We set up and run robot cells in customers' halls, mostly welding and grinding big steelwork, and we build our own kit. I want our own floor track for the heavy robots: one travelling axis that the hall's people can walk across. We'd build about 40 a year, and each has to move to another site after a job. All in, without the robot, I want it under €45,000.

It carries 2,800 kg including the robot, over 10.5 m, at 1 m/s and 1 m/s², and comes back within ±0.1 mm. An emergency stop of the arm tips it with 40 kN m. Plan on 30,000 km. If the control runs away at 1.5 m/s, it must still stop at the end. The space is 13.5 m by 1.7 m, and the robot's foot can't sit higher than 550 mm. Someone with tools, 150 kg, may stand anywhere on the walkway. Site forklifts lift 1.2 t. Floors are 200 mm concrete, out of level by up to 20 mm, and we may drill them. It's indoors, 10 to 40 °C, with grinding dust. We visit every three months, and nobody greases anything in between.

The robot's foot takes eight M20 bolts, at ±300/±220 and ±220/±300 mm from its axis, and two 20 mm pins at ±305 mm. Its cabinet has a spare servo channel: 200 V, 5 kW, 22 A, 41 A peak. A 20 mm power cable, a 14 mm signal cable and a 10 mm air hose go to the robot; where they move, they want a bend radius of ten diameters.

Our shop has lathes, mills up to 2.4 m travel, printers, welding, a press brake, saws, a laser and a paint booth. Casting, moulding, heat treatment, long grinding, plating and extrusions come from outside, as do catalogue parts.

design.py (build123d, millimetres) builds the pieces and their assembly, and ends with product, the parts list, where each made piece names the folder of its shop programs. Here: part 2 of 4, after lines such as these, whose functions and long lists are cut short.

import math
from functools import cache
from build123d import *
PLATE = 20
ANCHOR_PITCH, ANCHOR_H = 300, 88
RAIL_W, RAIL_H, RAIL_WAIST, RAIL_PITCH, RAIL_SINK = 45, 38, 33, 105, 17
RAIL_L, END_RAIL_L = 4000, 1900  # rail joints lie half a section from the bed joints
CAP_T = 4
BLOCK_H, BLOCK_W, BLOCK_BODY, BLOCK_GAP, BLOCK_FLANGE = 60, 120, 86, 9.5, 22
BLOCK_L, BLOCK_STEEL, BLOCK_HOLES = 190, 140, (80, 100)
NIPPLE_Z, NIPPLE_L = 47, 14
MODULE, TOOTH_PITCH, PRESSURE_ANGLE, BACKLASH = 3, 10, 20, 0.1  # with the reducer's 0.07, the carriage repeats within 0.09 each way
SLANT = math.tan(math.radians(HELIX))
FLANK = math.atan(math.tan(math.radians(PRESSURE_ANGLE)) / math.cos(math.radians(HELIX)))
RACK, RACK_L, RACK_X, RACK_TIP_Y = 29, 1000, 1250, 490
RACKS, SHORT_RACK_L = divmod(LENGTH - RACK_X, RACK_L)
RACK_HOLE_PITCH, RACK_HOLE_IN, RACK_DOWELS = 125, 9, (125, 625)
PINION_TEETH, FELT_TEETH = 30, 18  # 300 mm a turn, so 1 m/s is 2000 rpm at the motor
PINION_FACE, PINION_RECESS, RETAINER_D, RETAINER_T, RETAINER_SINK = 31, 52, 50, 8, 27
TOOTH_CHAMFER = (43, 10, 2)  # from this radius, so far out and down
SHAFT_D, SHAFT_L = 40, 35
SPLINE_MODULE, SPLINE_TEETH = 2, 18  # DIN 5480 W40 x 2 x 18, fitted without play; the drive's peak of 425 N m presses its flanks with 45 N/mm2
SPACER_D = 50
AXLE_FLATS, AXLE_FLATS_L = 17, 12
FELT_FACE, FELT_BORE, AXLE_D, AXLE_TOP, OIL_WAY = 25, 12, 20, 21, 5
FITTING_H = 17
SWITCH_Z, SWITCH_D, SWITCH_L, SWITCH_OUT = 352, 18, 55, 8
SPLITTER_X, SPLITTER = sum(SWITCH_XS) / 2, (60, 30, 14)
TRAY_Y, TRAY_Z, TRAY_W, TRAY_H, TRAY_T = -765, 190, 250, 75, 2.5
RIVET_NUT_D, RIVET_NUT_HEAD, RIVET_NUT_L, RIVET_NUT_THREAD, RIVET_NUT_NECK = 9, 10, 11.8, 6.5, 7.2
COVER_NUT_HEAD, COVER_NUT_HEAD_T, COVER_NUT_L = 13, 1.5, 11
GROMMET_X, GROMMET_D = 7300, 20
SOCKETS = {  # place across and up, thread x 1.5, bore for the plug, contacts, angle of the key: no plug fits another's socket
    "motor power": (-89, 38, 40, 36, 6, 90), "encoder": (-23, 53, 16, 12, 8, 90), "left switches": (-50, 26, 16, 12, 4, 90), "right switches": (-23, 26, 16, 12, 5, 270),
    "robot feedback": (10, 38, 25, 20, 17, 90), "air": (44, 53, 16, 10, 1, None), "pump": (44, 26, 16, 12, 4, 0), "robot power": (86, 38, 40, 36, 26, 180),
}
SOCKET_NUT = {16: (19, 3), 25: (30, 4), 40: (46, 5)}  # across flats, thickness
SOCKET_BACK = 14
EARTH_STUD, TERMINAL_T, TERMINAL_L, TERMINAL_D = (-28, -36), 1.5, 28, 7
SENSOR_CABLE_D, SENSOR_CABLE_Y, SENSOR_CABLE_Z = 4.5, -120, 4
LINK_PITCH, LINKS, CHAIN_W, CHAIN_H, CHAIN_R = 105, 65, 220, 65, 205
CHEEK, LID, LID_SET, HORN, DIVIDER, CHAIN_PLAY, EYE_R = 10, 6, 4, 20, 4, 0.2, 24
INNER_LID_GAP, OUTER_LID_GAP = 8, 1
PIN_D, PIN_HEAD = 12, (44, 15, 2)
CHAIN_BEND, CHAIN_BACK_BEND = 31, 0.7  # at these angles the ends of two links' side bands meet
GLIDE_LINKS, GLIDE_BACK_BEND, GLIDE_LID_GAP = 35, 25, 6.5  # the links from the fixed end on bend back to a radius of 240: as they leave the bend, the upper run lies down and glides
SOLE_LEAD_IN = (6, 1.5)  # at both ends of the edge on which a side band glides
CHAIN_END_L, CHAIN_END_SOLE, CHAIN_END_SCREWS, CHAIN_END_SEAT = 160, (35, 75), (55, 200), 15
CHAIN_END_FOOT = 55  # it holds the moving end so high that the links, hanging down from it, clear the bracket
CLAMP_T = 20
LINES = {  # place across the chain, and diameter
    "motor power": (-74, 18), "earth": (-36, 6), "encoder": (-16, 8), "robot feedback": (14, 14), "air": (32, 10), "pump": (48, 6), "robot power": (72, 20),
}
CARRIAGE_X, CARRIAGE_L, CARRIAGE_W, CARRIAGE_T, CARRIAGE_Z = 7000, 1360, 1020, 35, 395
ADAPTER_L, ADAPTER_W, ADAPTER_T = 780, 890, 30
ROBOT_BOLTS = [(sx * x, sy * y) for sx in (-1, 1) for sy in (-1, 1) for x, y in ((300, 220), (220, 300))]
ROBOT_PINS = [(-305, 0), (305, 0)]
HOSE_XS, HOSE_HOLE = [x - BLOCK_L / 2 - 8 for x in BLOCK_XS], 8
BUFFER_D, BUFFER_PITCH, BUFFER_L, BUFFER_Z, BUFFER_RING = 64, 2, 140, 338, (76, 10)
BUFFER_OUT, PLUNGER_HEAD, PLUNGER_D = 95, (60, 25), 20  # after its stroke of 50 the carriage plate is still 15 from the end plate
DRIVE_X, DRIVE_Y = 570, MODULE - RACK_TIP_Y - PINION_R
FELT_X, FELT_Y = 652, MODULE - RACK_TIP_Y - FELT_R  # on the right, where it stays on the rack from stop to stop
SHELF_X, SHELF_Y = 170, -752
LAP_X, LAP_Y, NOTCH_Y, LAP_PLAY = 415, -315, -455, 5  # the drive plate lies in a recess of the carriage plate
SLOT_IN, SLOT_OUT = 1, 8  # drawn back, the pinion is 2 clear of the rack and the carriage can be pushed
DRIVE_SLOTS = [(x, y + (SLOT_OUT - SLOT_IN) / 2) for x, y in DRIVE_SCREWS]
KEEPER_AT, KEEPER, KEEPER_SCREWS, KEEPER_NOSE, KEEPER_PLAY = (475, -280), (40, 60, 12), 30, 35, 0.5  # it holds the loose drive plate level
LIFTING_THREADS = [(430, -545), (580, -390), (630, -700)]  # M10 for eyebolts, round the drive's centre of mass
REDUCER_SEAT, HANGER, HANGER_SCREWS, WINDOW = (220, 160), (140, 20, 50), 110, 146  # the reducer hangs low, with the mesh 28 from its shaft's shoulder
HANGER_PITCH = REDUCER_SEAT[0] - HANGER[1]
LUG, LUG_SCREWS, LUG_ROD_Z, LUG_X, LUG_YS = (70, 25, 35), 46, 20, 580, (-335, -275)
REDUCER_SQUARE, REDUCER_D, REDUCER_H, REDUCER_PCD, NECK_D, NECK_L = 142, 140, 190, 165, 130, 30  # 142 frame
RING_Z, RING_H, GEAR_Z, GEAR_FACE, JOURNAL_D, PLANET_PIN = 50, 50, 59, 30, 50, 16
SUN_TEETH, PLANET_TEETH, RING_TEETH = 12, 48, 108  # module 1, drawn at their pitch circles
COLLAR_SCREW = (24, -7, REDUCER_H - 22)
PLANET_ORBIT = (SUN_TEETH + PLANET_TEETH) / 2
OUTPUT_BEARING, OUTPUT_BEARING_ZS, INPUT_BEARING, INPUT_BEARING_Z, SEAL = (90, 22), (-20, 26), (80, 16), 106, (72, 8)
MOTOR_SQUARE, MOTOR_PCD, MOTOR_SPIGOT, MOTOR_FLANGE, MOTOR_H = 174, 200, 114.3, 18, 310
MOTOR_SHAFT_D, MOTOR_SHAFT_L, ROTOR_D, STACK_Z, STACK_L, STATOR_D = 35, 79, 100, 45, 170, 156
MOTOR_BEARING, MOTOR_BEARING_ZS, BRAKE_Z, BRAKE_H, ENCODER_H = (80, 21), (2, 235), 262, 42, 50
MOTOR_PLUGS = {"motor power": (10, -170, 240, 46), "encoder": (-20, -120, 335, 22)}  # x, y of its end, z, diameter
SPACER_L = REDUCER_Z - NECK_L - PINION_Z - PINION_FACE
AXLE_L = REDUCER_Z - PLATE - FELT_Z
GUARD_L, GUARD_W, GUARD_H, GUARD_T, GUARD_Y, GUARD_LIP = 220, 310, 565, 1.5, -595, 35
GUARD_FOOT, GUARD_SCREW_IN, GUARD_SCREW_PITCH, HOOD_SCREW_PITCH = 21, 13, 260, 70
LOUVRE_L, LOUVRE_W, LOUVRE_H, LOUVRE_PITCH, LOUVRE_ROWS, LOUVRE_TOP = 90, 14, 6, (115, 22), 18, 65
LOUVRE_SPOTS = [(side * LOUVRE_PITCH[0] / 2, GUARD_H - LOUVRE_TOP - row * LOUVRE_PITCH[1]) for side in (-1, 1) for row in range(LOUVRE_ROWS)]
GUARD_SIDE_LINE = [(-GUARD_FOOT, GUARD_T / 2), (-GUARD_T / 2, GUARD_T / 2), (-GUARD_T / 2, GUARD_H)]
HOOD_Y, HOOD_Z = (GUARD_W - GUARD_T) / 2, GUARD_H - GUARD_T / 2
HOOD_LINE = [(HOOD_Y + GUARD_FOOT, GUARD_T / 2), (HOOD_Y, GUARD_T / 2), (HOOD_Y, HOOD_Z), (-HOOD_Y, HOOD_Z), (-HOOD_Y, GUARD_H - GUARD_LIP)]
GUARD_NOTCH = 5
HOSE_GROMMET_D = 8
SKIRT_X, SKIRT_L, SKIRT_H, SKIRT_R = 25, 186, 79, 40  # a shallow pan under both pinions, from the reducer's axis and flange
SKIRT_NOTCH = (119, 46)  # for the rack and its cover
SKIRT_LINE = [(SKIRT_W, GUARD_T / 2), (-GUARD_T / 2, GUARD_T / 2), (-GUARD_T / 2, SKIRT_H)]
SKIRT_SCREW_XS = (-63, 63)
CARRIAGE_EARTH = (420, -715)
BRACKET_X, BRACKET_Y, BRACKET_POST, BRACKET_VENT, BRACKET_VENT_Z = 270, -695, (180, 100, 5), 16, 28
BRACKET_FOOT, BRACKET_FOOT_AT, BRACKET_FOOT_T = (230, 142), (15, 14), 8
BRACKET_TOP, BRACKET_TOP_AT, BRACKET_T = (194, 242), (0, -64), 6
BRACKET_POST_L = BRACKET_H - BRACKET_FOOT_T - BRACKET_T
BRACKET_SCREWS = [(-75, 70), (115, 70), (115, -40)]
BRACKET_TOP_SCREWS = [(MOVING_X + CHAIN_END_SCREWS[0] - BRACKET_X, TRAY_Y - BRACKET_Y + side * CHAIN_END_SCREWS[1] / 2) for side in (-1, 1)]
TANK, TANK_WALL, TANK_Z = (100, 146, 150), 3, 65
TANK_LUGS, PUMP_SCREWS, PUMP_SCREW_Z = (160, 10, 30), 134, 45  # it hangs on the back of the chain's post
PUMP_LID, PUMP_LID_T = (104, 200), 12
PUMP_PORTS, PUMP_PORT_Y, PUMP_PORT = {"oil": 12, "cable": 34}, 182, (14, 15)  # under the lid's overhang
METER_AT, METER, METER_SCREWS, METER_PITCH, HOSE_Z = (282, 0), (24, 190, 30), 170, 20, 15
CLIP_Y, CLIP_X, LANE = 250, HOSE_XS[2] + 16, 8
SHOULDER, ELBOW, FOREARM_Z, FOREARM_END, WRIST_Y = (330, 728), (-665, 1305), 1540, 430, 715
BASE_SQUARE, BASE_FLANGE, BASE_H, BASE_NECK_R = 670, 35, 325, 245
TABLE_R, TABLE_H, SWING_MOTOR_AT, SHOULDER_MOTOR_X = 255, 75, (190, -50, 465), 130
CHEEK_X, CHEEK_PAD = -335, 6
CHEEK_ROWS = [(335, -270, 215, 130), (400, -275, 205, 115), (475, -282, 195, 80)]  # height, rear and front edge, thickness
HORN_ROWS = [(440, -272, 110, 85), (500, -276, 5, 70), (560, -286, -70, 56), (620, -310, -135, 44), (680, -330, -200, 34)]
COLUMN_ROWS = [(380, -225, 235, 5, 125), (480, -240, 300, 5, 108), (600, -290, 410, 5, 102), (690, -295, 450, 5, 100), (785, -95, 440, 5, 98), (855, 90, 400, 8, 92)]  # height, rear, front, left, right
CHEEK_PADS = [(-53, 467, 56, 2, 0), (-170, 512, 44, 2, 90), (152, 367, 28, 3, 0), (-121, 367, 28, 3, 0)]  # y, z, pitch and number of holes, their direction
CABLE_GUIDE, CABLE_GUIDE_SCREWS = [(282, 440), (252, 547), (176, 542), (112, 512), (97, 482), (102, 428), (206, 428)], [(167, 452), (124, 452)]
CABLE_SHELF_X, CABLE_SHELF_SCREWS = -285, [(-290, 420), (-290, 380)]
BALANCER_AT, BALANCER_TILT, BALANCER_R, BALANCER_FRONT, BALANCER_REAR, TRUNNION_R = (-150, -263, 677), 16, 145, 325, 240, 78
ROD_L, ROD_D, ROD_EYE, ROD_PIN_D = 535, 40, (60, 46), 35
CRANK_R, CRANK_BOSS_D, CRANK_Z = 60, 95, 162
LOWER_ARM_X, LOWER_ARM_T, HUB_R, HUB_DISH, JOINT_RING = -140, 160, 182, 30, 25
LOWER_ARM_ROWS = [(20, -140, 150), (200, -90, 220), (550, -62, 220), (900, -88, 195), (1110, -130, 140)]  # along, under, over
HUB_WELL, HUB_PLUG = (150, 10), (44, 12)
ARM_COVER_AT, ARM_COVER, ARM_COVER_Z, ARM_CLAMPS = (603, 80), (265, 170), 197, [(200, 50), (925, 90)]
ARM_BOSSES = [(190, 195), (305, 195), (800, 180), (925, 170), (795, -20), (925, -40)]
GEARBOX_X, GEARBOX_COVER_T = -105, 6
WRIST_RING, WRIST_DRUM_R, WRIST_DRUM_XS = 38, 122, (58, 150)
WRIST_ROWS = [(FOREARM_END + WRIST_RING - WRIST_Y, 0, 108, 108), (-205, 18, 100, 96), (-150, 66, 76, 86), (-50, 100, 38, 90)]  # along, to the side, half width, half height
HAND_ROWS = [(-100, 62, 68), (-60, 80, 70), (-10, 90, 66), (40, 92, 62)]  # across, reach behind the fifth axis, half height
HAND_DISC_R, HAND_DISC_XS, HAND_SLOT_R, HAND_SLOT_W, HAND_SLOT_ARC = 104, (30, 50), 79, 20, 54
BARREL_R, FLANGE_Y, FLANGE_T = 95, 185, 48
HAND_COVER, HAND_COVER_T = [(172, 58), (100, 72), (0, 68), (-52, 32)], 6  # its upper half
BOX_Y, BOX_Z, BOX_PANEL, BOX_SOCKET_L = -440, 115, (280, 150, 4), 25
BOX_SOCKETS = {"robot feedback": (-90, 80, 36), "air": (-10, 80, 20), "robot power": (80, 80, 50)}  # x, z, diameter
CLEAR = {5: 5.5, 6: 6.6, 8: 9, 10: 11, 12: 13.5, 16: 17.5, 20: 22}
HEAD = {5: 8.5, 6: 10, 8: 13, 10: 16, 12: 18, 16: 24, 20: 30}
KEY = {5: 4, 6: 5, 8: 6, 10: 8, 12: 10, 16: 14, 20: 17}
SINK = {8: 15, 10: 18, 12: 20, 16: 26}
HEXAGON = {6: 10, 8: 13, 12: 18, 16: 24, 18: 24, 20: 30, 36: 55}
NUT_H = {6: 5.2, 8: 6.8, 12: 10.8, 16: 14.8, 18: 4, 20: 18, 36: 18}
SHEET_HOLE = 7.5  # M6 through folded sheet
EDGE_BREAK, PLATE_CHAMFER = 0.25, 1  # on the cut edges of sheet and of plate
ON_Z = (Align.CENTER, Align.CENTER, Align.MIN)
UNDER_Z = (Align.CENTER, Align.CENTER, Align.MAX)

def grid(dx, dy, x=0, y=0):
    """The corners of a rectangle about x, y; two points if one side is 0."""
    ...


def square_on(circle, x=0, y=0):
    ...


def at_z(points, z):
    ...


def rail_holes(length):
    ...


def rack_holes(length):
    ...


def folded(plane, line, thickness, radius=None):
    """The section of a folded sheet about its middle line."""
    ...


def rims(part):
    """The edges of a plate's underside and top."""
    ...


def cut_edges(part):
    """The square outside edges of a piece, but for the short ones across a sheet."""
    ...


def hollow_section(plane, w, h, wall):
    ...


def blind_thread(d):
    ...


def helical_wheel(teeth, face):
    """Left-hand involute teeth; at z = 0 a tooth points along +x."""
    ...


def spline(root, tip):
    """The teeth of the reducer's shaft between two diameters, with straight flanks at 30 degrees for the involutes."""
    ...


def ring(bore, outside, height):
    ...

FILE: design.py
def guard_screws():
    front = grid(GUARD_L - 2 * GUARD_SCREW_IN, 0, DRIVE_X, GUARD_Y - GUARD_SCREW_PITCH / 2)
    return front + grid(HOOD_SCREW_PITCH, 0, DRIVE_X, GUARD_Y + HOOD_Y + GUARD_SCREW_IN)


def drive_plate_threads():
    return {
        6: guard_screws(),
        8: grid(LUG_SCREWS, 0, LUG_X, LUG_YS[0]) + [(BRACKET_X + x, BRACKET_Y + y) for x, y in BRACKET_SCREWS] + [CARRIAGE_EARTH],
        10: grid(HANGER_PITCH, HANGER_SCREWS, DRIVE_X, DRIVE_Y) + LIFTING_THREADS,
    }


def make_drive_plate():
    right, edge = CARRIAGE_L / 2, -CARRIAGE_W / 2 - LAP_PLAY
    with BuildPart() as plate:
        with BuildSketch() as outline:
            Polygon((SHELF_X, SHELF_Y), (right, SHELF_Y), (right, LAP_Y), (LAP_X, LAP_Y), (LAP_X, edge), (SHELF_X, edge), align=None)
            with Locations((DRIVE_X, DRIVE_Y)):
                Rectangle(WINDOW, WINDOW, mode=Mode.SUBTRACT)
            fillet(outline.vertices(), 8)
        extrude(amount=PLATE)
        chamfer(rims(plate), EDGE_BREAK)
        with BuildSketch():
            with Locations(*DRIVE_SLOTS):
                SlotCenterToCenter(SLOT_IN + SLOT_OUT, CLEAR[12], rotation=90)
        extrude(amount=PLATE, mode=Mode.SUBTRACT)
        for d, points in (*drive_plate_threads().items(), (HOSE_HOLE, [(FELT_X, FELT_Y)])):
            with Locations(*points):
                Hole(d / 2)
    return plate.part


def make_reducer_seat():
    with BuildPart() as seat:
        with BuildSketch():
            RectangleRounded(*REDUCER_SEAT, 5)
        extrude(amount=PLATE)
        chamfer(rims(seat), EDGE_BREAK)
        with Locations((0, 0, PLATE)):
            CounterSinkHole(NECK_D / 2, NECK_D / 2 + 1, counter_sink_angle=90)
        with Locations(*[Pos(x, y) * Rot(180, 0, 0) for x, y in square_on(REDUCER_PCD)]):
            CounterBoreHole(CLEAR[10] / 2, SINK[10] / 2, 11)
        with Locations(*grid(HANGER_PITCH, HANGER_SCREWS)):
            Hole(CLEAR[10] / 2)
        with Locations((FELT_X - DRIVE_X, FELT_Y - DRIVE_Y)):
            Hole(12 / 2)
        guard_hole = blind_thread(6)
        with Locations(*[Pos(SKIRT_X + x, -REDUCER_SEAT[1] / 2, PLATE / 2) * Rot(90, 0, 0) for x in SKIRT_SCREW_XS]):
            add(guard_hole, mode=Mode.SUBTRACT)
    return seat.part


def make_seat_hanger():
    with BuildPart() as hanger:
        Box(*HANGER, align=ON_Z)
        with Locations(*grid(HANGER_SCREWS, 0)):
            Hole(CLEAR[10] / 2)
    return hanger.part


def make_drive_keeper():
    width, foot, height = KEEPER
    with BuildPart() as keeper:
        Box(*KEEPER, align=ON_Z)
        with Locations((0, -foot / 2, height)):
            Box(width, KEEPER_NOSE, height - KEEPER_PLAY, align=(Align.CENTER, Align.MAX, Align.MAX))
        with Locations(*grid(0, KEEPER_SCREWS)):
            Hole(CLEAR[8] / 2)
    return keeper.part


def make_mesh_lug():  # a stud between two lugs sets the backlash
    with BuildPart() as lug:
        Box(*LUG, align=ON_Z)
        with Locations(*grid(LUG_SCREWS, 0)):
            Hole(CLEAR[8] / 2)
        with Locations(Plane.XZ * Pos(0, LUG_ROD_Z)):
            Hole(CLEAR[12] / 2)
    return lug.part


def make_pinion_spacer():
    with BuildPart() as spacer:
        Cylinder(SPACER_D / 2, SPACER_L, align=ON_Z)
        Hole((SHAFT_D + 0.5) / 2)
    return spacer.part


def make_pinion_retainer():  # it lies in the pinion's recess, and its screw draws the pinion up against the spacer
    with BuildPart() as retainer:
        Cylinder(RETAINER_D / 2, RETAINER_T, align=UNDER_Z)
        CounterSinkHole(CLEAR[12] / 2, RETAINER_SINK / 2, counter_sink_angle=90)
    return retainer.part


def make_felt_axle():  # screwed home with thread lock; oil comes down its bore and out into the felt
    journal = FELT_FACE + 0.5
    with BuildPart() as axle:
        Cylinder((FELT_BORE - 0.1) / 2, journal, align=ON_Z)
        with Locations((0, 0, journal)):
            Cylinder(AXLE_D / 2, AXLE_L - journal, align=ON_Z)
        with Locations((0, 0, AXLE_L)):
            Cylinder(9.4 / 2, 4, align=ON_Z)
        with Locations((0, 0, AXLE_L + AXLE_TOP)):
            Cylinder(12 / 2, AXLE_TOP - 4, align=UNDER_Z)
        ends = axle.edges().filter_by(GeomType.CIRCLE).sort_by(Axis.Z)
        chamfer([ends[0], ends[-1]], 1)
        with Locations(*at_z(grid(0, AXLE_FLATS + 4), AXLE_L)):
            Box(AXLE_D, 4, AXLE_FLATS_L, align=UNDER_Z, mode=Mode.SUBTRACT)
        Hole(OIL_WAY / 2)
        port = blind_thread(6)
        with Locations(Pos(0, 0, AXLE_L + AXLE_TOP), Rot(180, 0, 0)):
            add(port, mode=Mode.SUBTRACT)
        with Locations(Plane.XZ * Pos(0, FELT_FACE - 5)):
            Hole(2 / 2)
    return axle.part


def louvre(drop):
    """A hood open downward, on the guard side's outer face or sunk by drop."""
    with BuildPart() as hood:
        with BuildSketch(Plane.XZ):
            Polygon((-drop, -LOUVRE_W / 2), (LOUVRE_H - drop, -LOUVRE_W / 2), (-drop, LOUVRE_W / 2), align=None)
        extrude(amount=LOUVRE_L / 2, both=True)
        with BuildSketch():
            Polygon((-drop, -LOUVRE_L / 2), (LOUVRE_L / 2 - drop, 0), (-drop, LOUVRE_L / 2), align=None)
        extrude(amount=LOUVRE_W, both=True, mode=Mode.INTERSECT)
    return hood.part


def make_guard_side():
    outside, inside = louvre(0), louvre(GUARD_T)
    with BuildPart() as side:
        extrude(folded(Plane.XZ, GUARD_SIDE_LINE, GUARD_T), GUARD_W / 2, both=True)
        with Locations(*grid(0, GUARD_W)):
            Box(4 * GUARD_FOOT, 2 * GUARD_NOTCH, 2 * GUARD_NOTCH, mode=Mode.SUBTRACT)
        with Locations(*grid(0, GUARD_SCREW_PITCH, -GUARD_SCREW_IN)):
            Hole(SHEET_HOLE / 2)
        chamfer(cut_edges(side), EDGE_BREAK)
        with Locations(*[(0, y, z) for y, z in LOUVRE_SPOTS]):
            add(outside)
            add(inside, mode=Mode.SUBTRACT)
    return side.part


def make_guard_hood():
    with BuildPart() as hood:
        extrude(folded(Plane.YZ, HOOD_LINE, GUARD_T), GUARD_L / 2 - GUARD_T, both=True)
        with Locations(*grid(HOOD_SCREW_PITCH, 0, 0, HOOD_Y + GUARD_SCREW_IN)):
            Hole(SHEET_HOLE / 2)
        with Locations(Plane.XZ * Pos(FELT_X - DRIVE_X, HOSE_Z)):
            Hole(HOSE_GROMMET_D / 2)
        chamfer(cut_edges(hood), EDGE_BREAK)
    return hood.part


def make_pinion_guard():
    with BuildPart() as guard:
        extrude(folded(Plane.YZ, SKIRT_LINE, GUARD_T, SKIRT_R), SKIRT_L / 2, both=True)
        with Locations(*[Plane.XZ * Pos(x, SKIRT_H - PLATE / 2) for x in SKIRT_SCREW_XS]):
            Hole(SHEET_HOLE / 2)
    return guard.part


def make_pinion_guard_end():
    """It ends just under the reducer's seat, and reaches over the rack's cover."""
    (back, high), over, top = SKIRT_NOTCH, REDUCER_SEAT[1], SKIRT_H - PLATE - 0.5
    with BuildPart() as end:
        with BuildSketch() as outline:
            Polygon((-GUARD_T, 0), (back, 0), (back, high), (over, high), (over, top), (-GUARD_T, top), align=None)
            fillet([corner for corner in outline.vertices() if corner.X > 0 or corner.Y > 0], 3)
            fillet(outline.vertices().sort_by_distance((0, 0))[0], SKIRT_R + GUARD_T)
        extrude(amount=GUARD_T)
    return end.part


def bracket_plate(size, at, thickness, holes, d):
    """About the post's axis."""
    with BuildPart() as plate:
        with BuildSketch():
            with Locations(at):
                RectangleRounded(*size, 8)
        extrude(amount=thickness)
        with Locations(*holes):
            Hole(d / 2)
    return plate.part


def make_chain_bracket():  # tapped M6 for the chain's moving end, whose inner screw stands over the closed post
    return bracket_plate(BRACKET_TOP, BRACKET_TOP_AT, BRACKET_T, BRACKET_TOP_SCREWS, 6)


def make_bracket_foot():
    return bracket_plate(BRACKET_FOOT, BRACKET_FOOT_AT, BRACKET_FOOT_T, BRACKET_SCREWS, CLEAR[8])


def pump_threads():
    """In the back of the post: x, and z from its lower end."""
    return grid(PUMP_SCREWS, 0, 0, TANK_Z + PUMP_SCREW_Z - BRACKET_FOOT_T)


def make_bracket_post():
    _, depth, wall = BRACKET_POST
    with BuildPart() as post:
        extrude(hollow_section(Plane.XY, *BRACKET_POST), BRACKET_POST_L)
        with Locations(Plane.XZ.offset(depth / 2) * Pos(0, BRACKET_VENT_Z)):
            Hole(BRACKET_VENT / 2, 2 * wall)
        with Locations(*[Pos(x, depth / 2, z) * Rot(-90, 0, 0) for x, z in pump_threads()]):
            Hole(6 / 2, 2 * wall)
    return post.part


# ---------------------------------------------------------------- bought: guides, rack and pinion, buffers
def make_rail(length=RAIL_L):
    with BuildPart() as rail:
        extrude(rail_section(0), length / 2, both=True)
        with Locations(*[(x, 0, RAIL_H) for x in rail_holes(length)]):
            CounterBoreHole(14 / 2, SINK[12] / 2, RAIL_SINK)
    return rail.part


def make_end_rail():
    return make_rail(END_RAIL_L)


def rail_section(play):
    w, waist, h = RAIL_W / 2 + play, RAIL_WAIST / 2 + play, RAIL_H + play
    with BuildSketch(Plane.YZ) as section:
        Polygon((0, 0), (w, 0), (w, 17), (waist, 22), (waist, 26), (w, 30), (w, h - 2), (w - 2, h), (0, h), align=None)
        mirror(about=Plane.YZ)
    return section.sketch


def make_rail_cap():  # as pressed in, without its oversize
    with BuildPart() as cap:
        Cylinder(SINK[12] / 2, CAP_T, align=UNDER_Z)
    return cap.part


def make_guide_block():
    with BuildPart() as block:
        with Locations((0, 0, BLOCK_H)):
            Box(BLOCK_STEEL, BLOCK_BODY, BLOCK_H - BLOCK_GAP, align=UNDER_Z)
            Box(BLOCK_STEEL, BLOCK_W, BLOCK_FLANGE, align=UNDER_Z)
        with Locations((0, 0, BLOCK_GAP)):
            Box(BLOCK_L, BLOCK_BODY - 2, BLOCK_H - BLOCK_GAP - 3, align=ON_Z)  # end caps with wipers
        with Locations((-BLOCK_L / 2, 0, NIPPLE_Z)):
            Box(NIPPLE_L, NIPPLE_L, 10, align=(Align.MAX, Align.CENTER, Align.CENTER))  # swivel oil fitting, entered from the side
        extrude(rail_section(0.05), BLOCK_L, both=True, mode=Mode.SUBTRACT)
        with Locations(*grid(*BLOCK_HOLES)):
            Hole(12 / 2)
    return block.part


def make_rack(length=RACK_L):
    """Its back lies on y = 0; the right-hand teeth point to -y, with a gap at each end at half height."""
    lean, shift = math.tan(FLANK), RACK * SLANT
    top, bottom = TOOTH_PITCH / 4 + MODULE * lean, TOOTH_PITCH / 4 - 1.25 * MODULE * lean
    gap = ((-top, -RACK), (-bottom, 2.25 * MODULE - RACK), (bottom, 2.25 * MODULE - RACK), (top, -RACK))
    teeth = [(x + dx - shift / 2, y) for x in range(-TOOTH_PITCH, length + 2 * TOOTH_PITCH, TOOTH_PITCH) for dx, y in gap]
    with BuildPart() as rack:
        with BuildSketch():
            Polygon(*teeth, (teeth[-1][0], 0), (teeth[0][0], 0), align=None)
        extrude(amount=math.hypot(RACK, shift), dir=(shift, 0, RACK))
        Box(length, 2 * RACK, RACK, align=(Align.MIN, Align.MAX, Align.MIN), mode=Mode.INTERSECT)
        with Locations(*[(x, -RACK_HOLE_IN, RACK) for x in rack_holes(length)]):
            CounterBoreHole(10 / 2, SINK[8] / 2, 9)
        with Locations(*[(x, -RACK_HOLE_IN) for x in RACK_DOWELS]):
            Hole(8 / 2)
    return rack.part


def make_short_rack():
    return make_rack(SHORT_RACK_L)


def make_pinion():  # the rack maker's own, with its flanks ground after hardening
    rim, run, drop = TOOTH_CHAMFER
    with BuildPart() as pinion:
        add(helical_wheel(PINION_TEETH, PINION_FACE))
        with BuildSketch(Plane.XZ):
            Polygon((0, 0), (rim, 0), (rim + run, drop), (rim + run, PINION_FACE - drop), (rim, PINION_FACE), (0, PINION_FACE), align=None)
        revolve(axis=Axis.Z, mode=Mode.INTERSECT)
        Cylinder(PINION_RECESS / 2, RETAINER_T, align=ON_Z, mode=Mode.SUBTRACT)
        extrude(spline(SHAFT_D - 2 * SPLINE_MODULE, SHAFT_D), PINION_FACE, mode=Mode.SUBTRACT)
        with Locations((0, 0, PINION_FACE)):
            CounterSinkHole(SHAFT_D / 2 - 1.5 * SPLINE_MODULE, SHAFT_D / 2 - 1, counter_sink_angle=90)
    return pinion.part


def make_buffer():  # the oil-filled body, threaded all along; z = 0 is the end plate's inner face
    with BuildPart() as buffer:
        with Locations((0, 0, BUFFER_RING[1])):
            Cylinder(BUFFER_D / 2, BUFFER_L, align=UNDER_Z)
            chamfer(buffer.edges().sort_by(Axis.Z)[0], BUFFER_PITCH)
            Hole(PLUNGER_D / 2, BUFFER_OUT)
    return buffer.part


def make_buffer_plunger():  # standing out, without its piston and return spring
    with BuildPart() as plunger:
        with Locations((0, 0, BUFFER_OUT)):
            Cylinder(PLUNGER_HEAD[0] / 2, PLUNGER_HEAD[1], align=UNDER_Z)
            chamfer(plunger.edges().filter_by(GeomType.CIRCLE), 2)
            Cylinder(PLUNGER_D / 2, BUFFER_OUT + PLATE, align=UNDER_Z)
    return plunger.part


def make_buffer_ring():
    outside, height = BUFFER_RING
    with BuildPart() as part:
        add(ring(BUFFER_D, outside, height))
        with PolarLocations(outside / 2, 4, 45):
            Box(5, 8, height, align=ON_Z, mode=Mode.SUBTRACT)  # for a hook spanner
    return part.part


def make_limit_switch():
    with BuildPart() as switch:
        Cylinder(SWITCH_D / 2, SWITCH_L - 10, align=UNDER_Z)
        Cylinder(5, SWITCH_L, align=UNDER_Z)
    return switch.part


def make_sensor_splitter():  # both switches of an end share one lead
    with BuildPart() as splitter:
        with BuildSketch():
            RectangleRounded(*SPLITTER[:2], 5)
        extrude(amount=SPLITTER[2])
        Hole(CLEAR[6] / 2)
    return splitter.part


# ---------------------------------------------------------------- bought: reducer and servo, from their flange faces
def make_reducer_housing():
    with BuildPart() as housing:
        with BuildSketch():
            RectangleRounded(REDUCER_SQUARE, REDUCER_SQUARE, 10)
        extrude(amount=18)
        Cylinder(REDUCER_D / 2, RING_Z, align=ON_Z)
        Cylinder((NECK_D - 0.04) / 2, NECK_L, align=UNDER_Z)
        Hole(SEAL[0] / 2)
        with Locations(*[(0, 0, z) for z in OUTPUT_BEARING_ZS]):
            Cylinder(OUTPUT_BEARING[0] / 2, OUTPUT_BEARING[1], align=ON_Z, mode=Mode.SUBTRACT)
        with Locations(*square_on(REDUCER_PCD)):
            Hole(10 / 2)
    return housing.part


def make_reducer_ring_gear():
    return ring(RING_TEETH, REDUCER_D, RING_H)

def make_reducer_adapter():
    with BuildPart() as adapter:
        with BuildSketch(Plane.XY.offset(REDUCER_H)):
            RectangleRounded(MOTOR_SQUARE, MOTOR_SQUARE, 12)
        extrude(amount=-45)
        with Locations((0, 0, REDUCER_H)):
            Cylinder(REDUCER_D / 2, REDUCER_H - RING_Z - RING_H, align=UNDER_Z)
            CounterBoreHole(70 / 2, MOTOR_SPIGOT / 2, 6)
        with Locations((0, 0, INPUT_BEARING_Z)):
            Cylinder(INPUT_BEARING[0] / 2, INPUT_BEARING[1], align=ON_Z, mode=Mode.SUBTRACT)
        with Locations(*square_on(MOTOR_PCD)):
            Hole(12 / 2)
        with Locations(Pos(COLLAR_SCREW) * Rot(90, 0, 0)):
            Cylinder(15 / 2, MOTOR_SQUARE, align=ON_Z, mode=Mode.SUBTRACT)  # way in for the key
    return adapter.part


def make_reducer_carrier():
    end = -NECK_L - SHAFT_L
    with BuildPart() as carrier:
        with Locations((0, 0, end)):
            Cylinder(SHAFT_D / 2, SHAFT_L, align=ON_Z)
        chamfer(carrier.edges().sort_by(Axis.Z)[0], 1)
        extrude(spline(SHAFT_D - 2.2 * SPLINE_MODULE, SHAFT_D - 0.2 * SPLINE_MODULE), end, mode=Mode.INTERSECT)
        centre_hole = blind_thread(12)
        with Locations(Pos(0, 0, end) * Rot(180, 0, 0)):
            add(centre_hole, mode=Mode.SUBTRACT)
        with Locations((0, 0, GEAR_Z - 0.5)):
            Cylinder(JOURNAL_D / 2, NECK_L + GEAR_Z - 0.5, align=UNDER_Z)
            Cylinder(RING_TEETH / 2 - 6, 7, align=UNDER_Z)
            with PolarLocations(PLANET_ORBIT, 3):
                Cylinder(PLANET_PIN / 2, GEAR_FACE + 1, align=ON_Z)
        with BuildSketch(Plane.XY.offset(GEAR_Z + GEAR_FACE + 0.5)):
            Circle(RING_TEETH / 2 - 6)
            Circle(SUN_TEETH, mode=Mode.SUBTRACT)
        extrude(amount=6)
    return carrier.part


def make_reducer_seal():
    """A radial shaft seal, DIN 3760: its lip is drawn 0.5 into the shaft."""
    out, shaft, height, wall = SEAL[0] / 2, JOURNAL_D / 2, SEAL[1], 2
    with BuildPart() as seal:
        with BuildSketch(Plane.XZ):
            Polygon((shaft + 1, 0), (out, 0), (out, height), (out - wall, height), (out - wall, wall), (shaft + 3, wall), (shaft + wall, height - 1), (shaft + 0.5, height - 1),
                    (shaft - 0.5, height - wall), align=None)
        revolve(axis=Axis.Z)
    return seal.part


def make_reducer_planet():
    return ring(PLANET_PIN + 0.06, PLANET_TEETH - 0.2, GEAR_FACE)


def make_reducer_sun():
    with BuildPart() as sun:
        with Locations((0, 0, REDUCER_H - 10)):
            Cylinder(SUN_TEETH / 2, REDUCER_H - 10 - GEAR_Z, align=UNDER_Z)
            Cylinder(JOURNAL_D / 2, MOTOR_SHAFT_L, align=UNDER_Z)
            Cylinder(64 / 2, 24, align=UNDER_Z)  # clamping collar
            Cylinder(MOTOR_SHAFT_D / 2, MOTOR_SHAFT_L - 8, align=UNDER_Z, mode=Mode.SUBTRACT)
            Box(64, 2, 40, align=(Align.MIN, Align.CENTER, Align.MAX), mode=Mode.SUBTRACT)
        with Locations(Pos(COLLAR_SCREW) * Rot(90, 0, 0)):
            Hole(8 / 2)
            Cylinder(14 / 2, 30, align=ON_Z, mode=Mode.SUBTRACT)
            Cylinder(8.5 / 2, -COLLAR_SCREW[1], align=UNDER_Z, mode=Mode.SUBTRACT)
    return sun.part


def motor_plug(name):
    """A socket with its straight plug, which points to the guard's open side."""
    x, y, z, d = MOTOR_PLUGS[name]
    with BuildPart() as plug:
        with Locations(Pos(x, y, z) * Rot(-90, 0, 0)):
            Cylinder(d / 2 - 2, -y, align=ON_Z)
            Cylinder(d / 2, 1.5 * d, align=ON_Z)
    return plug.part


def make_motor_housing():
    with BuildPart() as housing:
        with BuildSketch():
            RectangleRounded(MOTOR_SQUARE, MOTOR_SQUARE, 12)
        extrude(amount=MOTOR_FLANGE)
        with BuildSketch() as body:
            Rectangle(MOTOR_SQUARE, MOTOR_SQUARE)
            chamfer(body.vertices(), 50)
        extrude(amount=MOTOR_H)
        Cylinder((MOTOR_SPIGOT - 0.04) / 2, 4, align=UNDER_Z)
        add(motor_plug("motor power"))
        Hole(MOTOR_SHAFT_D / 2 + 1)
        for z, d, h in ((STACK_Z - 15, STATOR_D, STACK_L + 30), (BRAKE_Z, 130, MOTOR_H), *[(z, *MOTOR_BEARING) for z in MOTOR_BEARING_ZS]):
            with Locations((0, 0, z)):
                Cylinder(d / 2, h, align=ON_Z, mode=Mode.SUBTRACT)
        with Locations(*square_on(MOTOR_PCD)):
            Hole(CLEAR[12] / 2)
    return housing.part


def make_motor_rotor():
    with BuildPart() as rotor:
        with Locations((0, 0, -MOTOR_SHAFT_L)):
            Cylinder(MOTOR_SHAFT_D / 2, MOTOR_SHAFT_L + BRAKE_Z + BRAKE_H, align=ON_Z)
        with Locations((0, 0, STACK_Z)):
            Cylinder(ROTOR_D / 2, STACK_L, align=ON_Z)
        with Locations((0, 0, MOTOR_H + 15)):
            Cylinder(5, 25, align=UNDER_Z)
            Cylinder(25, 2, align=UNDER_Z)  # code disc
    return rotor.part


def make_motor_encoder():
    with BuildPart() as cap:
        Cylinder(70, ENCODER_H, align=ON_Z)
        fillet(cap.edges().sort_by(Axis.Z)[-1], 10)
        add(Pos(0, 0, -MOTOR_H) * motor_plug("encoder"))
        Cylinder(40, 18, align=ON_Z, mode=Mode.SUBTRACT)
    return cap.part


# ---------------------------------------------------------------- bought: oiling
def make_felt_pinion():
    with BuildPart() as felt:
        add(helical_wheel(FELT_TEETH, FELT_FACE))
        Hole(FELT_BORE / 2)
    return felt.part


def make_oil_fitting():
    with BuildPart() as fitting:
        Cylinder(6 / 2, 5, align=UNDER_Z)
        Cylinder(9.8 / 2, FITTING_H, align=ON_Z)
        with BuildSketch():
            RegularPolygon(HEXAGON[6] / 2, 6, major_radius=False)
        extrude(amount=4)
        Hole(3 / 2)
    return fitting.part


def make_oil_tank():
    """y = 0 is the face that it hangs on."""
    (width, depth, height), stand_off = TANK, TANK_LUGS[1]
    with BuildPart() as tank:
        with BuildSketch():
            with Locations((0, stand_off + depth / 2)):
                RectangleRounded(width, depth, 12)
        extrude(amount=height)
        fillet(tank.edges().group_by(Axis.Z)[0], 8)
        offset(amount=-TANK_WALL, openings=tank.faces().sort_by(Axis.Z)[-1])
        with Locations((0, stand_off / 2, PUMP_SCREW_Z)):
            Box(*TANK_LUGS)
        with Locations((0, stand_off / 2, 20)):  # heel
            Box(width / 2, stand_off, 16)
        with Locations(Pos(0, stand_off + depth, 85) * Rot(-90, 0, 0)):  # sight glass
            Cylinder(15, 14, align=ON_Z)
        with Locations(*[Plane.XZ * Pos(*spot) for spot in grid(PUMP_SCREWS, 0, 0, PUMP_SCREW_Z)]):
            Hole(CLEAR[6] / 2)
    return tank.part


def make_oil_pump():
    """The tank's flat lid, with the gear pump under it, and the outlet and the socket under its overhang."""
    with BuildPart() as pump:
        with BuildSketch():
            with Locations((0, TANK_LUGS[1] - (PUMP_LID[0] - TANK[0]) / 2)):
                RectangleRounded(*PUMP_LID, 14, align=(Align.CENTER, Align.MIN))
        extrude(amount=PUMP_LID_T)
        fillet(pump.edges().group_by(Axis.Z)[-1], 3)
        with Locations((0, 115, PUMP_LID_T)):
            Cylinder(20, 4, align=ON_Z)  # filler cap
        with Locations((0, 55)):
            Cylinder(22, TANK[2] - 15, align=UNDER_Z)
        with Locations(*[(x, PUMP_PORT_Y) for x in PUMP_PORTS.values()]):
            Cylinder(PUMP_PORT[0] / 2, PUMP_PORT[1], align=UNDER_Z)
    return pump.part


def make_oil_distributor():
    with BuildPart() as block:
        Box(*METER, align=ON_Z)
        with Locations(*[Pos(0, k * METER_PITCH, HOSE_Z) * Rot(0, -90 if k else 90, 0) for k in range(-3, 4)]):
            Cylinder(5, METER[0], align=ON_Z)  # metering units
        with Locations(*grid(0, METER_SCREWS)):
            Hole(CLEAR[6] / 2)
    return block.part


def make_hose_clip():
    with BuildPart() as clip:
        with Locations((-2 * LANE, 0)):
            Box(6 * LANE, 14, 8, align=ON_Z)
        with Locations((-3 * LANE, 0)):
            Box(3 * LANE, 14, 5, align=ON_Z, mode=Mode.SUBTRACT)
        Hole(CLEAR[6] / 2)
    return clip.part


# ---------------------------------------------------------------- bought: drag chain and connectors
def chain_cheeks(length, outer, inner, inward=1, back_bend=CHAIN_BACK_BEND):
    """Both side bands from x = 0 to length. Their outer half has an eye at x = outer, their inner half at x = inner.

    Beside each eye they end in two stop faces, which point at the pivot; the bend's centre lies toward z = inward.
    """
    pivots, half, wall = [x for x in (outer, inner) if x is not None], inward * CHAIN_H / 2, CHAIN_W / 2 - 2 * CHEEK
    bend, back = (CHAIN_H / 2 * math.tan(math.radians(angle / 2)) for angle in (CHAIN_BEND, back_bend))
    face_share = 1 - SOLE_LEAD_IN[1] / (CHAIN_H / 2)
    start = [(bend + SOLE_LEAD_IN[0], half), (face_share * bend, face_share * half), (0, 0), (back, -half)]
    end = [(length - x, z) for x, z in reversed(start)] if length in pivots else [(length, -half), (length, half)]
    with BuildPart() as cheeks:
        with BuildSketch(Plane.XZ.offset(wall)):
            Polygon(*(start + end)[::inward], align=None)
            with Locations(*[(x, 0) for x in pivots]):
                Circle(EYE_R + 0.5, mode=Mode.SUBTRACT)
        extrude(amount=2 * CHEEK)
        for x, face, bore in ((outer, wall + CHEEK + CHAIN_PLAY, PIN_D), (inner, wall, PIN_D + CHAIN_PLAY)):
            if x is not None:
                with BuildSketch(Plane.XZ.offset(face)):
                    Polygon(*(start + end)[::inward], align=None)
                    with Locations((x, 0)):
                        Circle(EYE_R + 2, mode=Mode.INTERSECT)
                        Circle(EYE_R)
                        Circle(bore / 2, mode=Mode.SUBTRACT)
                extrude(amount=CHEEK - CHAIN_PLAY)
        mirror(about=Plane.XZ)
    return cheeks.part


def make_chain_link(back_bend=CHAIN_BACK_BEND, outer_lid_gap=OUTER_LID_GAP):
    lid_z = (CHAIN_H - LID) / 2 - LID_SET
    with BuildPart() as link:
        add(chain_cheeks(LINK_PITCH, LINK_PITCH, 0, back_bend=back_bend))
        for z, gap in ((lid_z, INNER_LID_GAP), (-lid_z, outer_lid_gap)):
            with Locations((LINK_PITCH / 2, 0, z)):
                Box(LINK_PITCH - 2 * gap, CHAIN_W - 4 * CHEEK - 2, LID)
                Box(HORN, CHAIN_W - 4 * CHEEK, LID)
        with Locations((LINK_PITCH / 2, 0)):
            Box(HORN, DIVIDER, 2 * lid_z)
    return link.part


def make_gliding_chain_link():
    return make_chain_link(GLIDE_BACK_BEND, GLIDE_LID_GAP)


def chain_end(outer, inner, foot, inward):
    """An end link with its sole for two screws; the cables leave at its end or downward behind the sole."""
    sole = CHAIN_END_SOLE[1] - CHAIN_END_SOLE[0]
    with BuildPart() as end:
        add(chain_cheeks(CHAIN_END_L, outer, inner, inward))
        with Locations((CHAIN_END_SOLE[0], 0, CHAIN_H / 2 - LID_SET)):
            Box(CHAIN_END_L - CHAIN_END_SOLE[0], CHAIN_W, LID, align=(Align.MIN, Align.CENTER, Align.MAX))
        with Locations((CHAIN_END_SOLE[0], 0, -CHAIN_H / 2 - foot)):
            Box(sole, CHAIN_W, foot + LID_SET + LID, align=(Align.MIN, Align.CENTER, Align.MIN))
        with Locations(*at_z(grid(0, CHAIN_END_SCREWS[1], CHAIN_END_SCREWS[0]), CHAIN_H / 2)):
            CounterBoreHole(CLEAR[6] / 2, 13 / 2, CHAIN_H + foot - CHAIN_END_SEAT)
    return end.part


def make_chain_fixed_end():
    return chain_end(0, None, 0, 1)


def make_chain_moving_end():
    return chain_end(None, 0, CHAIN_END_FOOT, -1)


def make_cable_clamp():  # strain relief in each end link; its two halves are drawn shut, as one
    with BuildPart() as clamp:
        with BuildSketch(Plane.YZ):
            Rectangle(CHAIN_W - 4 * CHEEK, CHAIN_H - 2 * (LID + LID_SET))
            for lane, d in LINES.values():
                with Locations((lane, 0)):
                    Circle(d / 2, mode=Mode.SUBTRACT)
        extrude(amount=-CLAMP_T)
    return clamp.part


def make_chain_pin():
    with BuildPart() as pin:
        with BuildSketch():
            SlotOverall(*PIN_HEAD[:2])
        extrude(amount=PIN_HEAD[2])
        Cylinder(PIN_D / 2, 2 * CHEEK, align=UNDER_Z)
    return pin.part


def panel_socket(name):
    _, _, thread, bore, contacts, key = SOCKETS[name]
    nose, floor = 24, 10
    with BuildPart() as socket:
        Cylinder(thread / 2, SOCKET_BACK, align=UNDER_Z)
        with BuildSketch():
            RegularPolygon(SOCKET_NUT[thread][0] / 2, 6, major_radius=False)
        extrude(amount=5)
        Cylinder(bore / 2 + 2, nose, align=ON_Z)
        with Locations((0, 0, nose)):
            Hole(bore / 2, nose - floor)
        with Locations((0, 0, floor)):
            with PolarLocations(0.3 * bore * (contacts > 1), contacts, 45):
                Cylinder(min(0.5 / contacts, 0.08) * bore, floor, align=UNDER_Z, mode=Mode.SUBTRACT)
            if key is not None:
                with PolarLocations(bore / 2, 1, key):
                    Box(2, 1.5, nose - floor, align=ON_Z)
    return socket.part


def socket_nut(thread):
    flats, height = SOCKET_NUT[thread]
    with BuildPart() as part:
        with BuildSketch():
            RegularPolygon(flats / 2, 6, major_radius=False)
            Circle(thread / 2, mode=Mode.SUBTRACT)
        extrude(amount=-height)
    return part.part


def make_grommet():
    with BuildPart() as grommet:
        Cylinder(GROMMET_D / 2, TRAY_T, align=ON_Z)
        with Locations((0, 0, -3), (0, 0, TRAY_T)):
            Cylinder(GROMMET_D / 2 + 3, 3, align=ON_Z)
        Hole(15 / 2)
    return grommet.part


def make_hose_grommet():
    bore, outside, flange = 5, 12, 1.8
    with BuildPart() as grommet:
        with Locations((0, 0, flange / 2), (0, 0, -GUARD_T - flange / 2)):
            Cylinder(outside / 2, flange)
        fillet(grommet.edges(), 0.4 * flange)
        Cylinder(HOSE_GROMMET_D / 2, GUARD_T, align=UNDER_Z)
        Hole(bore / 2)
        fillet([edge for edge in grommet.edges().filter_by(GeomType.CIRCLE) if abs(edge.radius - bore / 2) < 0.01], 0.2 * flange)
    return grommet.part


def make_earth_lug():
    with BuildPart() as lug:
        Cylinder(8, TERMINAL_T, align=ON_Z)
        Box(TERMINAL_L / 2 + 2, TERMINAL_D - 1, TERMINAL_T, align=(Align.MIN, Align.CENTER, Align.MIN))
        with Locations(Pos(TERMINAL_L, 0, TERMINAL_D / 2 + 0.2) * Rot(0, -90, 0)):
            Cylinder(TERMINAL_D / 2, TERMINAL_L / 2, align=ON_Z)
        Hole(8.4 / 2)
    return lug.part


def make_cable_clip():
    with BuildPart() as clip:
        Box(20, 20, 1.5, align=ON_Z)
        Box(8, 9, 2 * SENSOR_CABLE_Z, align=ON_Z)
        with Locations(Plane.YZ * Pos(0, SENSOR_CABLE_Z)):
            Hole(SENSOR_CABLE_D / 2)
    return clip.part


# ---------------------------------------------------------------- bought: fasteners
def socket_screw(d, length):  # ISO 4762
    with BuildPart() as screw:
        Cylinder(d / 2, length, align=UNDER_Z)
        Cylinder(HEAD[d] / 2, d, align=ON_Z)
        with BuildSketch(Plane.XY.offset(d)):
            RegularPolygon(KEY[d] / 2, 6, major_radius=False)
        extrude(amount=-0.55 * d, mode=Mode.SUBTRACT)
    return screw.part


def button_screw(d, length):  # ISO 7380
    rim, high = 1.75 * d / 2, 0.55 * d
    with BuildPart() as screw:
        with BuildSketch(Plane.XZ):
            with BuildLine():
                Polyline((0.42 * d, high), (0, high), (0, -length), (d / 2, -length), (d / 2, 0), (rim, 0))
                RadiusArc((rim, 0), (0.42 * d, high), -0.8 * d)
            make_face()
        revolve(axis=Axis.Z)
        with BuildSketch(Plane.XY.offset(high)):
            RegularPolygon((KEY[d] - 1) / 2, 6, major_radius=False)
        extrude(amount=-0.35 * d, mode=Mode.SUBTRACT)
    return screw.part


def countersunk_screw(d, length):  # ISO 10642
    with BuildPart() as screw:
        Cylinder(d / 2, length, align=UNDER_Z)
        Cone(d / 2, 1.12 * d, 0.62 * d, align=UNDER_Z)
        with BuildSketch():
            RegularPolygon(d / 3, 6, major_radius=False)
        extrude(amount=-0.4 * d, mode=Mode.SUBTRACT)
    return screw.part


def nut(d):
    with BuildPart() as part:
        with BuildSketch():
            RegularPolygon(HEXAGON[d] / 2, 6, major_radius=False)
            Circle(d / 2, mode=Mode.SUBTRACT)
        extrude(amount=NUT_H[d])
    return part.part


def make_small_nut():  # ISO 7040
    with BuildPart() as part:
        add(nut(6))
        with Locations((0, 0, NUT_H[6])):
            Cone(4.7, 4, 1.8, align=ON_Z)
        Hole(6 / 2)
    return part.part


def make_rivet_nut():  # as set, without the fold behind the wall
    with BuildPart() as part:
        Cylinder(RIVET_NUT_D / 2, RIVET_NUT_L, align=UNDER_Z)
        Cone(RIVET_NUT_D / 2, RIVET_NUT_HEAD / 2, (RIVET_NUT_HEAD - RIVET_NUT_D) / 2, align=UNDER_Z)
        CounterBoreHole(6 / 2, RIVET_NUT_NECK / 2, RIVET_NUT_L - RIVET_NUT_THREAD)
    return part.part


def make_cover_nut():  # a rivet nut with a flat head, as set, without the fold behind the wall
    with BuildPart() as part:
        Cylinder(RIVET_NUT_D / 2, COVER_NUT_L, align=UNDER_Z)
        Cylinder(COVER_NUT_HEAD / 2, COVER_NUT_HEAD_T, align=ON_Z)
        CounterBoreHole(6 / 2, RIVET_NUT_NECK / 2, COVER_NUT_L - RIVET_NUT_THREAD)
    return part.part


def dowel(d, length):  # ISO 2338
    with BuildPart() as pin:
        Cylinder(d / 2, length, align=ON_Z)
        chamfer(pin.edges().filter_by(GeomType.CIRCLE), d / 10)
    return pin.part


def make_diamond_pin():  # it only clocks the robot: its two lands lie across the line to the round pin
    with BuildPart() as pin:
        add(dowel(20, 50))
        with BuildSketch(Plane.XY.offset(ADAPTER_T)):
            Rectangle(30, 30)
            Polygon((8, 0), (0, 14), (-8, 0), (0, -14), align=None, mode=Mode.SUBTRACT)
        extrude(amount=20, mode=Mode.SUBTRACT)
    return pin.part


def stud(d, length):
    with BuildPart() as rod:
        Cylinder(d / 2, length, align=UNDER_Z)
    return rod.part


def make_anchor():  # the 125 that is bonded into the concrete is left off
    with BuildPart() as anchor:
        Cylinder(16 / 2, ANCHOR_H - 10, align=ON_Z)
        with BuildSketch():
            RegularPolygon(12 / 2, 6, major_radius=False)
        extrude(amount=ANCHOR_H)
    return anchor.part


# ---------------------------------------------------------------- the customer's robot, which the track carries
def make_robot_base():
    with BuildPart() as base:
        for z, across, corner in ((BASE_FLANGE, 640, 130), (90, 570, 210), (200, 495, 244)):
            with BuildSketch(Plane.XY.offset(z)):
                RectangleRounded(across, across, corner)
        loft()
        with BuildSketch():
            RectangleRounded(BASE_SQUARE, BASE_SQUARE, 70)
        extrude(amount=BASE_FLANGE)
        Cylinder(BASE_NECK_R - 6, BASE_H, align=ON_Z)
        with Locations((0, 0, BASE_H)):
            Cylinder(BASE_NECK_R, 80, align=UNDER_Z)
        with BuildSketch(Plane.XZ.offset(200)):  # connector box
            with Locations((0, BOX_Z)):
                RectangleRounded(320, 190, 20)
        extrude(amount=-BOX_Y - 200)
        with BuildSketch(Plane.XZ.offset(-BOX_Y)):  # its panel and sockets
            with Locations((0, BOX_Z)):
                RectangleRounded(*BOX_PANEL[:2], 10)
        extrude(amount=BOX_PANEL[2])
        for x, z, d in BOX_SOCKETS.values():
            with Locations(Plane.XZ.offset(-BOX_Y) * Pos(x, z)):
                Cylinder(d / 2, BOX_SOCKET_L, align=ON_Z)
        with BuildSketch(Plane.YZ.offset(-400), Plane.YZ.offset(290)):  # fork pockets
            with Locations((410, 100), (-120, 100)):
                RectangleRounded(150, 110, 12)
                RectangleRounded(126, 86, 6, mode=Mode.SUBTRACT)
            with Locations((310, 45)):
                Rectangle(110, 24)
        extrude(amount=110)
        with Locations(*at_z(ROBOT_BOLTS, BASE_H)):
            CounterBoreHole(24 / 2, 44 / 2, BASE_H - BASE_FLANGE)
        with Locations(*ROBOT_PINS):
            Cylinder(20.1 / 2, 25, align=ON_Z, mode=Mode.SUBTRACT)
    return base.part


def lofted_wall(rows):
    """A cast wall through level sections: height, rear and front edge, left and right face."""
    with BuildPart() as wall:
        for z, rear, front, left, right in rows:
            with BuildSketch(Plane.XY.offset(z)):
                with Locations(((left + right) / 2, (rear + front) / 2)):
                    RectangleRounded(right - left, front - rear, 0.4 * (right - left))
        loft()
    return wall.part


def balancer_place():
    """On the trunnions, with z toward the closed end."""
    return Pos(BALANCER_AT) * Rot(90 - BALANCER_TILT, 0, 0)


def lower_arm_place():
    return Plane((LOWER_ARM_X, *SHOULDER), (0, ELBOW[0] - SHOULDER[0], ELBOW[1] - SHOULDER[1]), (-1, 0, 0)).location


def crank_pin():
    """Where the balancer's rod pulls on the lower arm, in the arm's x and y."""
    pin = (lower_arm_place().inverse() * balancer_place() * Pos(0, 0, -ROD_L)).position
    return pin.X, pin.Y


def make_robot_turret():
    """A round table with the shoulder's column on one side and a cheek on the other; the balancer swings between them."""
    with BuildPart() as shoulder:
        Cylinder(HUB_R + 10, SHOULDER_MOTOR_X - LOWER_ARM_X - JOINT_RING, align=ON_Z)
        fillet(shoulder.edges().sort_by(Axis.Z)[-1], 20)
    with BuildPart() as turret:
        with Locations((0, 0, BASE_H)):
            Cylinder(TABLE_R, TABLE_H, align=ON_Z)
        fillet(turret.edges().sort_by(Axis.Z)[-1], 25)
        for rows, back in ((CHEEK_ROWS, 0), (HORN_ROWS, 2)):
            add(lofted_wall([(z, rear, front, CHEEK_X + back, CHEEK_X + thick) for z, rear, front, thick in rows]))
        add(lofted_wall(COLUMN_ROWS))
        with Locations(Plane.YZ.offset(LOWER_ARM_X + JOINT_RING) * Pos(*SHOULDER)):
            add(shoulder.part)
        with Locations(SWING_MOTOR_AT):  # seat of the first axis' motor
            Cone(50, 80, 110, align=UNDER_Z)
        with Locations(Plane.YZ.offset(CHEEK_X - CHEEK_PAD) * Pos(*BALANCER_AT[1:])):  # bosses of both trunnions
            Cylinder(TRUNNION_R, 2 * (BALANCER_AT[0] - CHEEK_X + CHEEK_PAD), align=ON_Z)
            Cylinder(ROD_D / 2, 2 * (BALANCER_AT[0] - CHEEK_X + CHEEK_PAD), align=ON_Z, mode=Mode.SUBTRACT)
        with Locations(balancer_place() * Rot(0, 90, 0)):
            Cylinder(TRUNNION_R + 2, 2 * BALANCER_R + 10, mode=Mode.SUBTRACT)
        with Locations(balancer_place()):
            add(balancer_case(4), mode=Mode.SUBTRACT)
        for y, z, pitch, count, turn in CHEEK_PADS:
            with BuildSketch(Plane.YZ.offset(CHEEK_X - CHEEK_PAD)):
                with Locations(Pos(y, z) * Rot(0, 0, turn)):
                    RectangleRounded((count - 1) * pitch + 44, 44, 12)
                    with GridLocations(pitch, 0, count, 1):
                        Circle(6, mode=Mode.SUBTRACT)
            extrude(amount=4 * CHEEK_PAD)
    return turret.part


def balancer_case(room=0):
    """A round spring case with a domed end, which swells into a square flange at the rod's end."""
    r = BALANCER_R + room
    with BuildPart() as case:
        with Locations((0, 0, BALANCER_REAR + room)):
            Cylinder(r, BALANCER_REAR + BALANCER_FRONT, align=UNDER_Z)
        fillet(case.edges().sort_by(Axis.Z)[-1], 45)
        for z, half, corner in ((-room, r + 2, 70), (40, r + 2, 70), (110, r - 4, r - 10)):
            with BuildSketch(Plane.XY.offset(z - BALANCER_FRONT)):
                RectangleRounded(2 * half, 2 * half, corner)
        loft(ruled=True)
    return case.part


def make_robot_balancer():
    with BuildPart() as balancer:
        add(balancer_case())
        Cylinder(85, BALANCER_REAR + 8, align=ON_Z)
        Cylinder(TRUNNION_R - 15, 2 * BALANCER_R + 8, rotation=(0, 90, 0))
        Cylinder(ROD_D / 2, 2 * (BALANCER_AT[0] - CHEEK_X + CHEEK_PAD), rotation=(0, 90, 0))
        with Locations(Pos(0, 0, 85) * Rot(0, 0, -45) * Rot(90, 0, 0) * Pos(0, 0, BALANCER_R)):  # boss for an eyebolt
            Cone(36, 18, 40)
        with Locations((0, 0, -BALANCER_FRONT)):
            Cylinder(ROD_D, 15, align=UNDER_Z)  # the rod's gland
            Cylinder(ROD_D / 2, 100, mode=Mode.SUBTRACT)
    return balancer.part


def make_robot_balancer_rod():
    with BuildPart() as rod:
        Cylinder(ROD_EYE[0] / 2, ROD_EYE[1], rotation=(0, 90, 0))
        Cylinder(ROD_D / 2 - 4, 60, align=ON_Z)
        with Locations((0, 0, 50)):
            Cylinder(ROD_D / 2, ROD_L - BALANCER_FRONT, align=ON_Z)
        with Locations(Rot(0, 90, 0)):
            Hole(ROD_PIN_D / 2)
    return rod.part


def make_robot_crank_pin():
    with BuildPart() as pin:
        add(disc(CRANK_BOSS_D - 10, 8))
        Cylinder(ROD_PIN_D / 2, CRANK_Z + 15, align=UNDER_Z)
    return pin.part


def make_robot_cable_guide():
    with BuildPart() as guide:
        with BuildSketch(Plane.YZ.offset(CHEEK_X)) as outline:
            Polygon(*CABLE_GUIDE, align=None)
            fillet(outline.vertices(), 10)
        extrude(amount=-CHEEK_PAD)
    return guide.part


def make_robot_cable_shelf():
    """It carries the cables round the back of the table."""
    with BuildPart() as shelf:
        with BuildSketch(Plane.XY.offset(350)):
            with Locations((CABLE_SHELF_X, -335)):
                RectangleRounded(200, 150, 20, align=Align.MIN)
        extrude(amount=55)
        with Locations((CABLE_SHELF_X + 6, -329, 356)):
            Box(188, 150, 55, align=Align.MIN, mode=Mode.SUBTRACT)
        with BuildSketch(Plane.YZ.offset(CABLE_SHELF_X)):
            with Locations((-285, 425)):
                RectangleRounded(55, 110, 8)
        extrude(amount=6)
        add(make_robot_turret(), mode=Mode.SUBTRACT)
    return shelf.part


def make_robot_lower_arm():
    """Along x from shoulder to elbow; z is the joints' direction."""
    reach = math.dist(SHOULDER, ELBOW)
    with BuildPart() as hub:
        Cylinder(HUB_R, LOWER_ARM_T, align=ON_Z)
        fillet(hub.edges().sort_by(Axis.Z)[-1], 14)
    with BuildPart() as arm:
        for along, under, over in LOWER_ARM_ROWS:
            with BuildSketch(Plane.YZ.offset(along)):
                with Locations(((under + over) / 2, LOWER_ARM_T / 2 - 5)):
                    RectangleRounded(over - under, LOWER_ARM_T - 24, 40)
        loft()
        with Locations((0, 0), (reach, 0)):
            add(hub.part)
        with BuildSketch(Plane.XY.offset(LOWER_ARM_T - 2)):  # crank for the balancer's rod
            SlotCenterPoint((0, 0), crank_pin(), 2 * CRANK_R)
            with Locations(crank_pin()):
                Circle(HUB_R, mode=Mode.INTERSECT)
        extrude(amount=-120)
        with Locations((*crank_pin(), CRANK_Z)):
            Cylinder(CRANK_BOSS_D / 2, 20, align=UNDER_Z)
            Hole(ROD_PIN_D / 2)
        with Locations((0, 0, LOWER_ARM_T), (reach, 0, LOWER_ARM_T)):
            Cone(HUB_R - 45, HUB_R - 25, HUB_DISH, align=UNDER_Z, mode=Mode.SUBTRACT)
        with Locations(*at_z([(0, 0), (reach, 0)], LOWER_ARM_T - HUB_DISH)):
            Cone(HUB_WELL[0] / 2 - 10, HUB_WELL[0] / 2, HUB_WELL[1], align=UNDER_Z, mode=Mode.SUBTRACT)
        with BuildSketch(Plane.XY.offset(ARM_COVER_Z)):  # cable duct and clamps
            with Locations(ARM_COVER_AT):
                RectangleRounded(ARM_COVER[0] - 10, ARM_COVER[1] - 10, 12)
            with Locations(*ARM_CLAMPS):
                RectangleRounded(45, 120, 8)
        extrude(amount=-62)
        with BuildSketch(Plane.XY.offset(ARM_COVER_Z)):  # the duct's cover
            with Locations(ARM_COVER_AT):
                RectangleRounded(*ARM_COVER, 15)
        extrude(amount=-5)
        with Locations(*at_z(ARM_BOSSES, LOWER_ARM_T - 10)):
            Cylinder(16, 50, align=UNDER_Z)
            Hole(5, 20)
    return arm.part


def make_robot_forearm():
    with BuildPart() as forearm:
        with BuildSketch(Plane.YZ) as housing:
            Polygon((-330, 1440), (-330, 1630), (-440, 1690), (-785, 1700), (-800, 1420), (-845, 1390), (-850, 1150), (-780, 1095), (-600, 1120), align=None)
            fillet(housing.vertices(), 35)
        extrude(amount=-GEARBOX_X, both=True)
        fillet(forearm.edges().group_by(Axis.X)[0] + forearm.edges().group_by(Axis.X)[-1], 20)
        with BuildSketch(Plane.YZ.offset(LOWER_ARM_X + JOINT_RING)):
            with Locations(ELBOW):
                Circle(HUB_R + 15)
        extrude(amount=70)
        with BuildSketch(Plane.XY.offset(FOREARM_Z)):
            with BuildLine():
                Polyline((118, 400), (118, FOREARM_END), (0, FOREARM_END), (0, -380), (84, -380), (80, 310))
                Spline((80, 310), (90, 362), (118, 400))
            make_face()
        revolve(axis=Axis((0, 0, FOREARM_Z), (0, 1, 0)))
        with BuildSketch(Plane.YZ.offset(GEARBOX_X - GEARBOX_COVER_T)):  # cover of the wrist's gears
            with Locations((-620, 1622)):
                RectangleRounded(290, 160, 15)
        extrude(amount=40)
        with BuildSketch(Plane.YZ.offset(GEARBOX_X)) as rib:  # stop of the elbow
            Polygon((-595, 1510), (-480, 1490), (-482, 1610), (-540, 1610), align=None)
            fillet(rib.vertices(), 10)
        extrude(amount=-22)
        with Locations(*[(0, y, FOREARM_Z) for y in (153, -34, -214)]):  # pads for the user's equipment
            Cylinder(28, 92, align=ON_Z)
    return forearm.part


def make_robot_wrist():
    """The fork, about the fifth axis, which lies along x: its neck sweeps aside to the drum of that axis' gear and leaves the hand room to swing."""
    inner, outer = WRIST_DRUM_XS
    with BuildPart() as wrist:
        with Locations(Plane.YZ.offset(inner)):
            Cylinder(WRIST_DRUM_R, outer - inner, align=ON_Z)
        fillet(wrist.edges().sort_by(Axis.X)[-1], 30)
        for y, x, half_width, half_height in WRIST_ROWS:
            with BuildSketch(Plane.XZ.offset(-y)):
                with Locations((x, 0)):
                    Ellipse(half_width, half_height)
        loft()
        with Locations(Plane.YZ.offset(inner)):
            Cylinder(HAND_DISC_R + 12, 2 * WRIST_DRUM_R, align=UNDER_Z, mode=Mode.SUBTRACT)
    return wrist.part


def make_robot_hand():
    """The sixth axis' gear case; its disc is bolted to the fifth axis' gear through two curved openings."""
    with BuildPart() as hand:
        for x, back, half in HAND_ROWS:
            with BuildSketch(Plane.YZ.offset(x)) as section:
                with Locations((-back, 0)):
                    Rectangle(back + FLANGE_Y - 8, 2 * half, align=(Align.MIN, Align.CENTER))
                fillet(section.vertices().group_by(Axis.X)[0], 0.85 * half)
                fillet(section.vertices().group_by(Axis.X)[-1], 15)
        loft()
        with BuildSketch():
            with BuildLine():
                Polyline((BARREL_R, 130), (BARREL_R, FLANGE_Y), (0, FLANGE_Y), (0, 40), (48, 40))
                Spline((48, 40), (70, 95), (BARREL_R, 130))
            make_face()
        revolve(axis=Axis.Y)
        with Locations(Plane.YZ.offset(HAND_DISC_XS[1])):
            Cylinder(WRIST_DRUM_R + 6, BARREL_R, align=ON_Z, mode=Mode.SUBTRACT)
        with BuildSketch(Plane.YZ.offset(HAND_DISC_XS[0])):
            Circle(HAND_DISC_R)
            for middle in (90, 270):
                with BuildLine(mode=Mode.PRIVATE):
                    arc = CenterArc((0, 0), HAND_SLOT_R, middle - HAND_SLOT_ARC / 2, HAND_SLOT_ARC)
                SlotArc(arc, HAND_SLOT_W, mode=Mode.SUBTRACT)
        extrude(amount=HAND_DISC_XS[1] - HAND_DISC_XS[0])
    return hand.part


def make_robot_hand_cover():
    with BuildPart() as cover:
        with BuildSketch(Plane.YZ.offset(HAND_ROWS[0][0])) as outline:
            Polygon(*HAND_COVER, *[(y, -z) for y, z in reversed(HAND_COVER)], align=None)
            fillet(outline.vertices(), 12)
        extrude(amount=-HAND_COVER_T)
    return cover.part
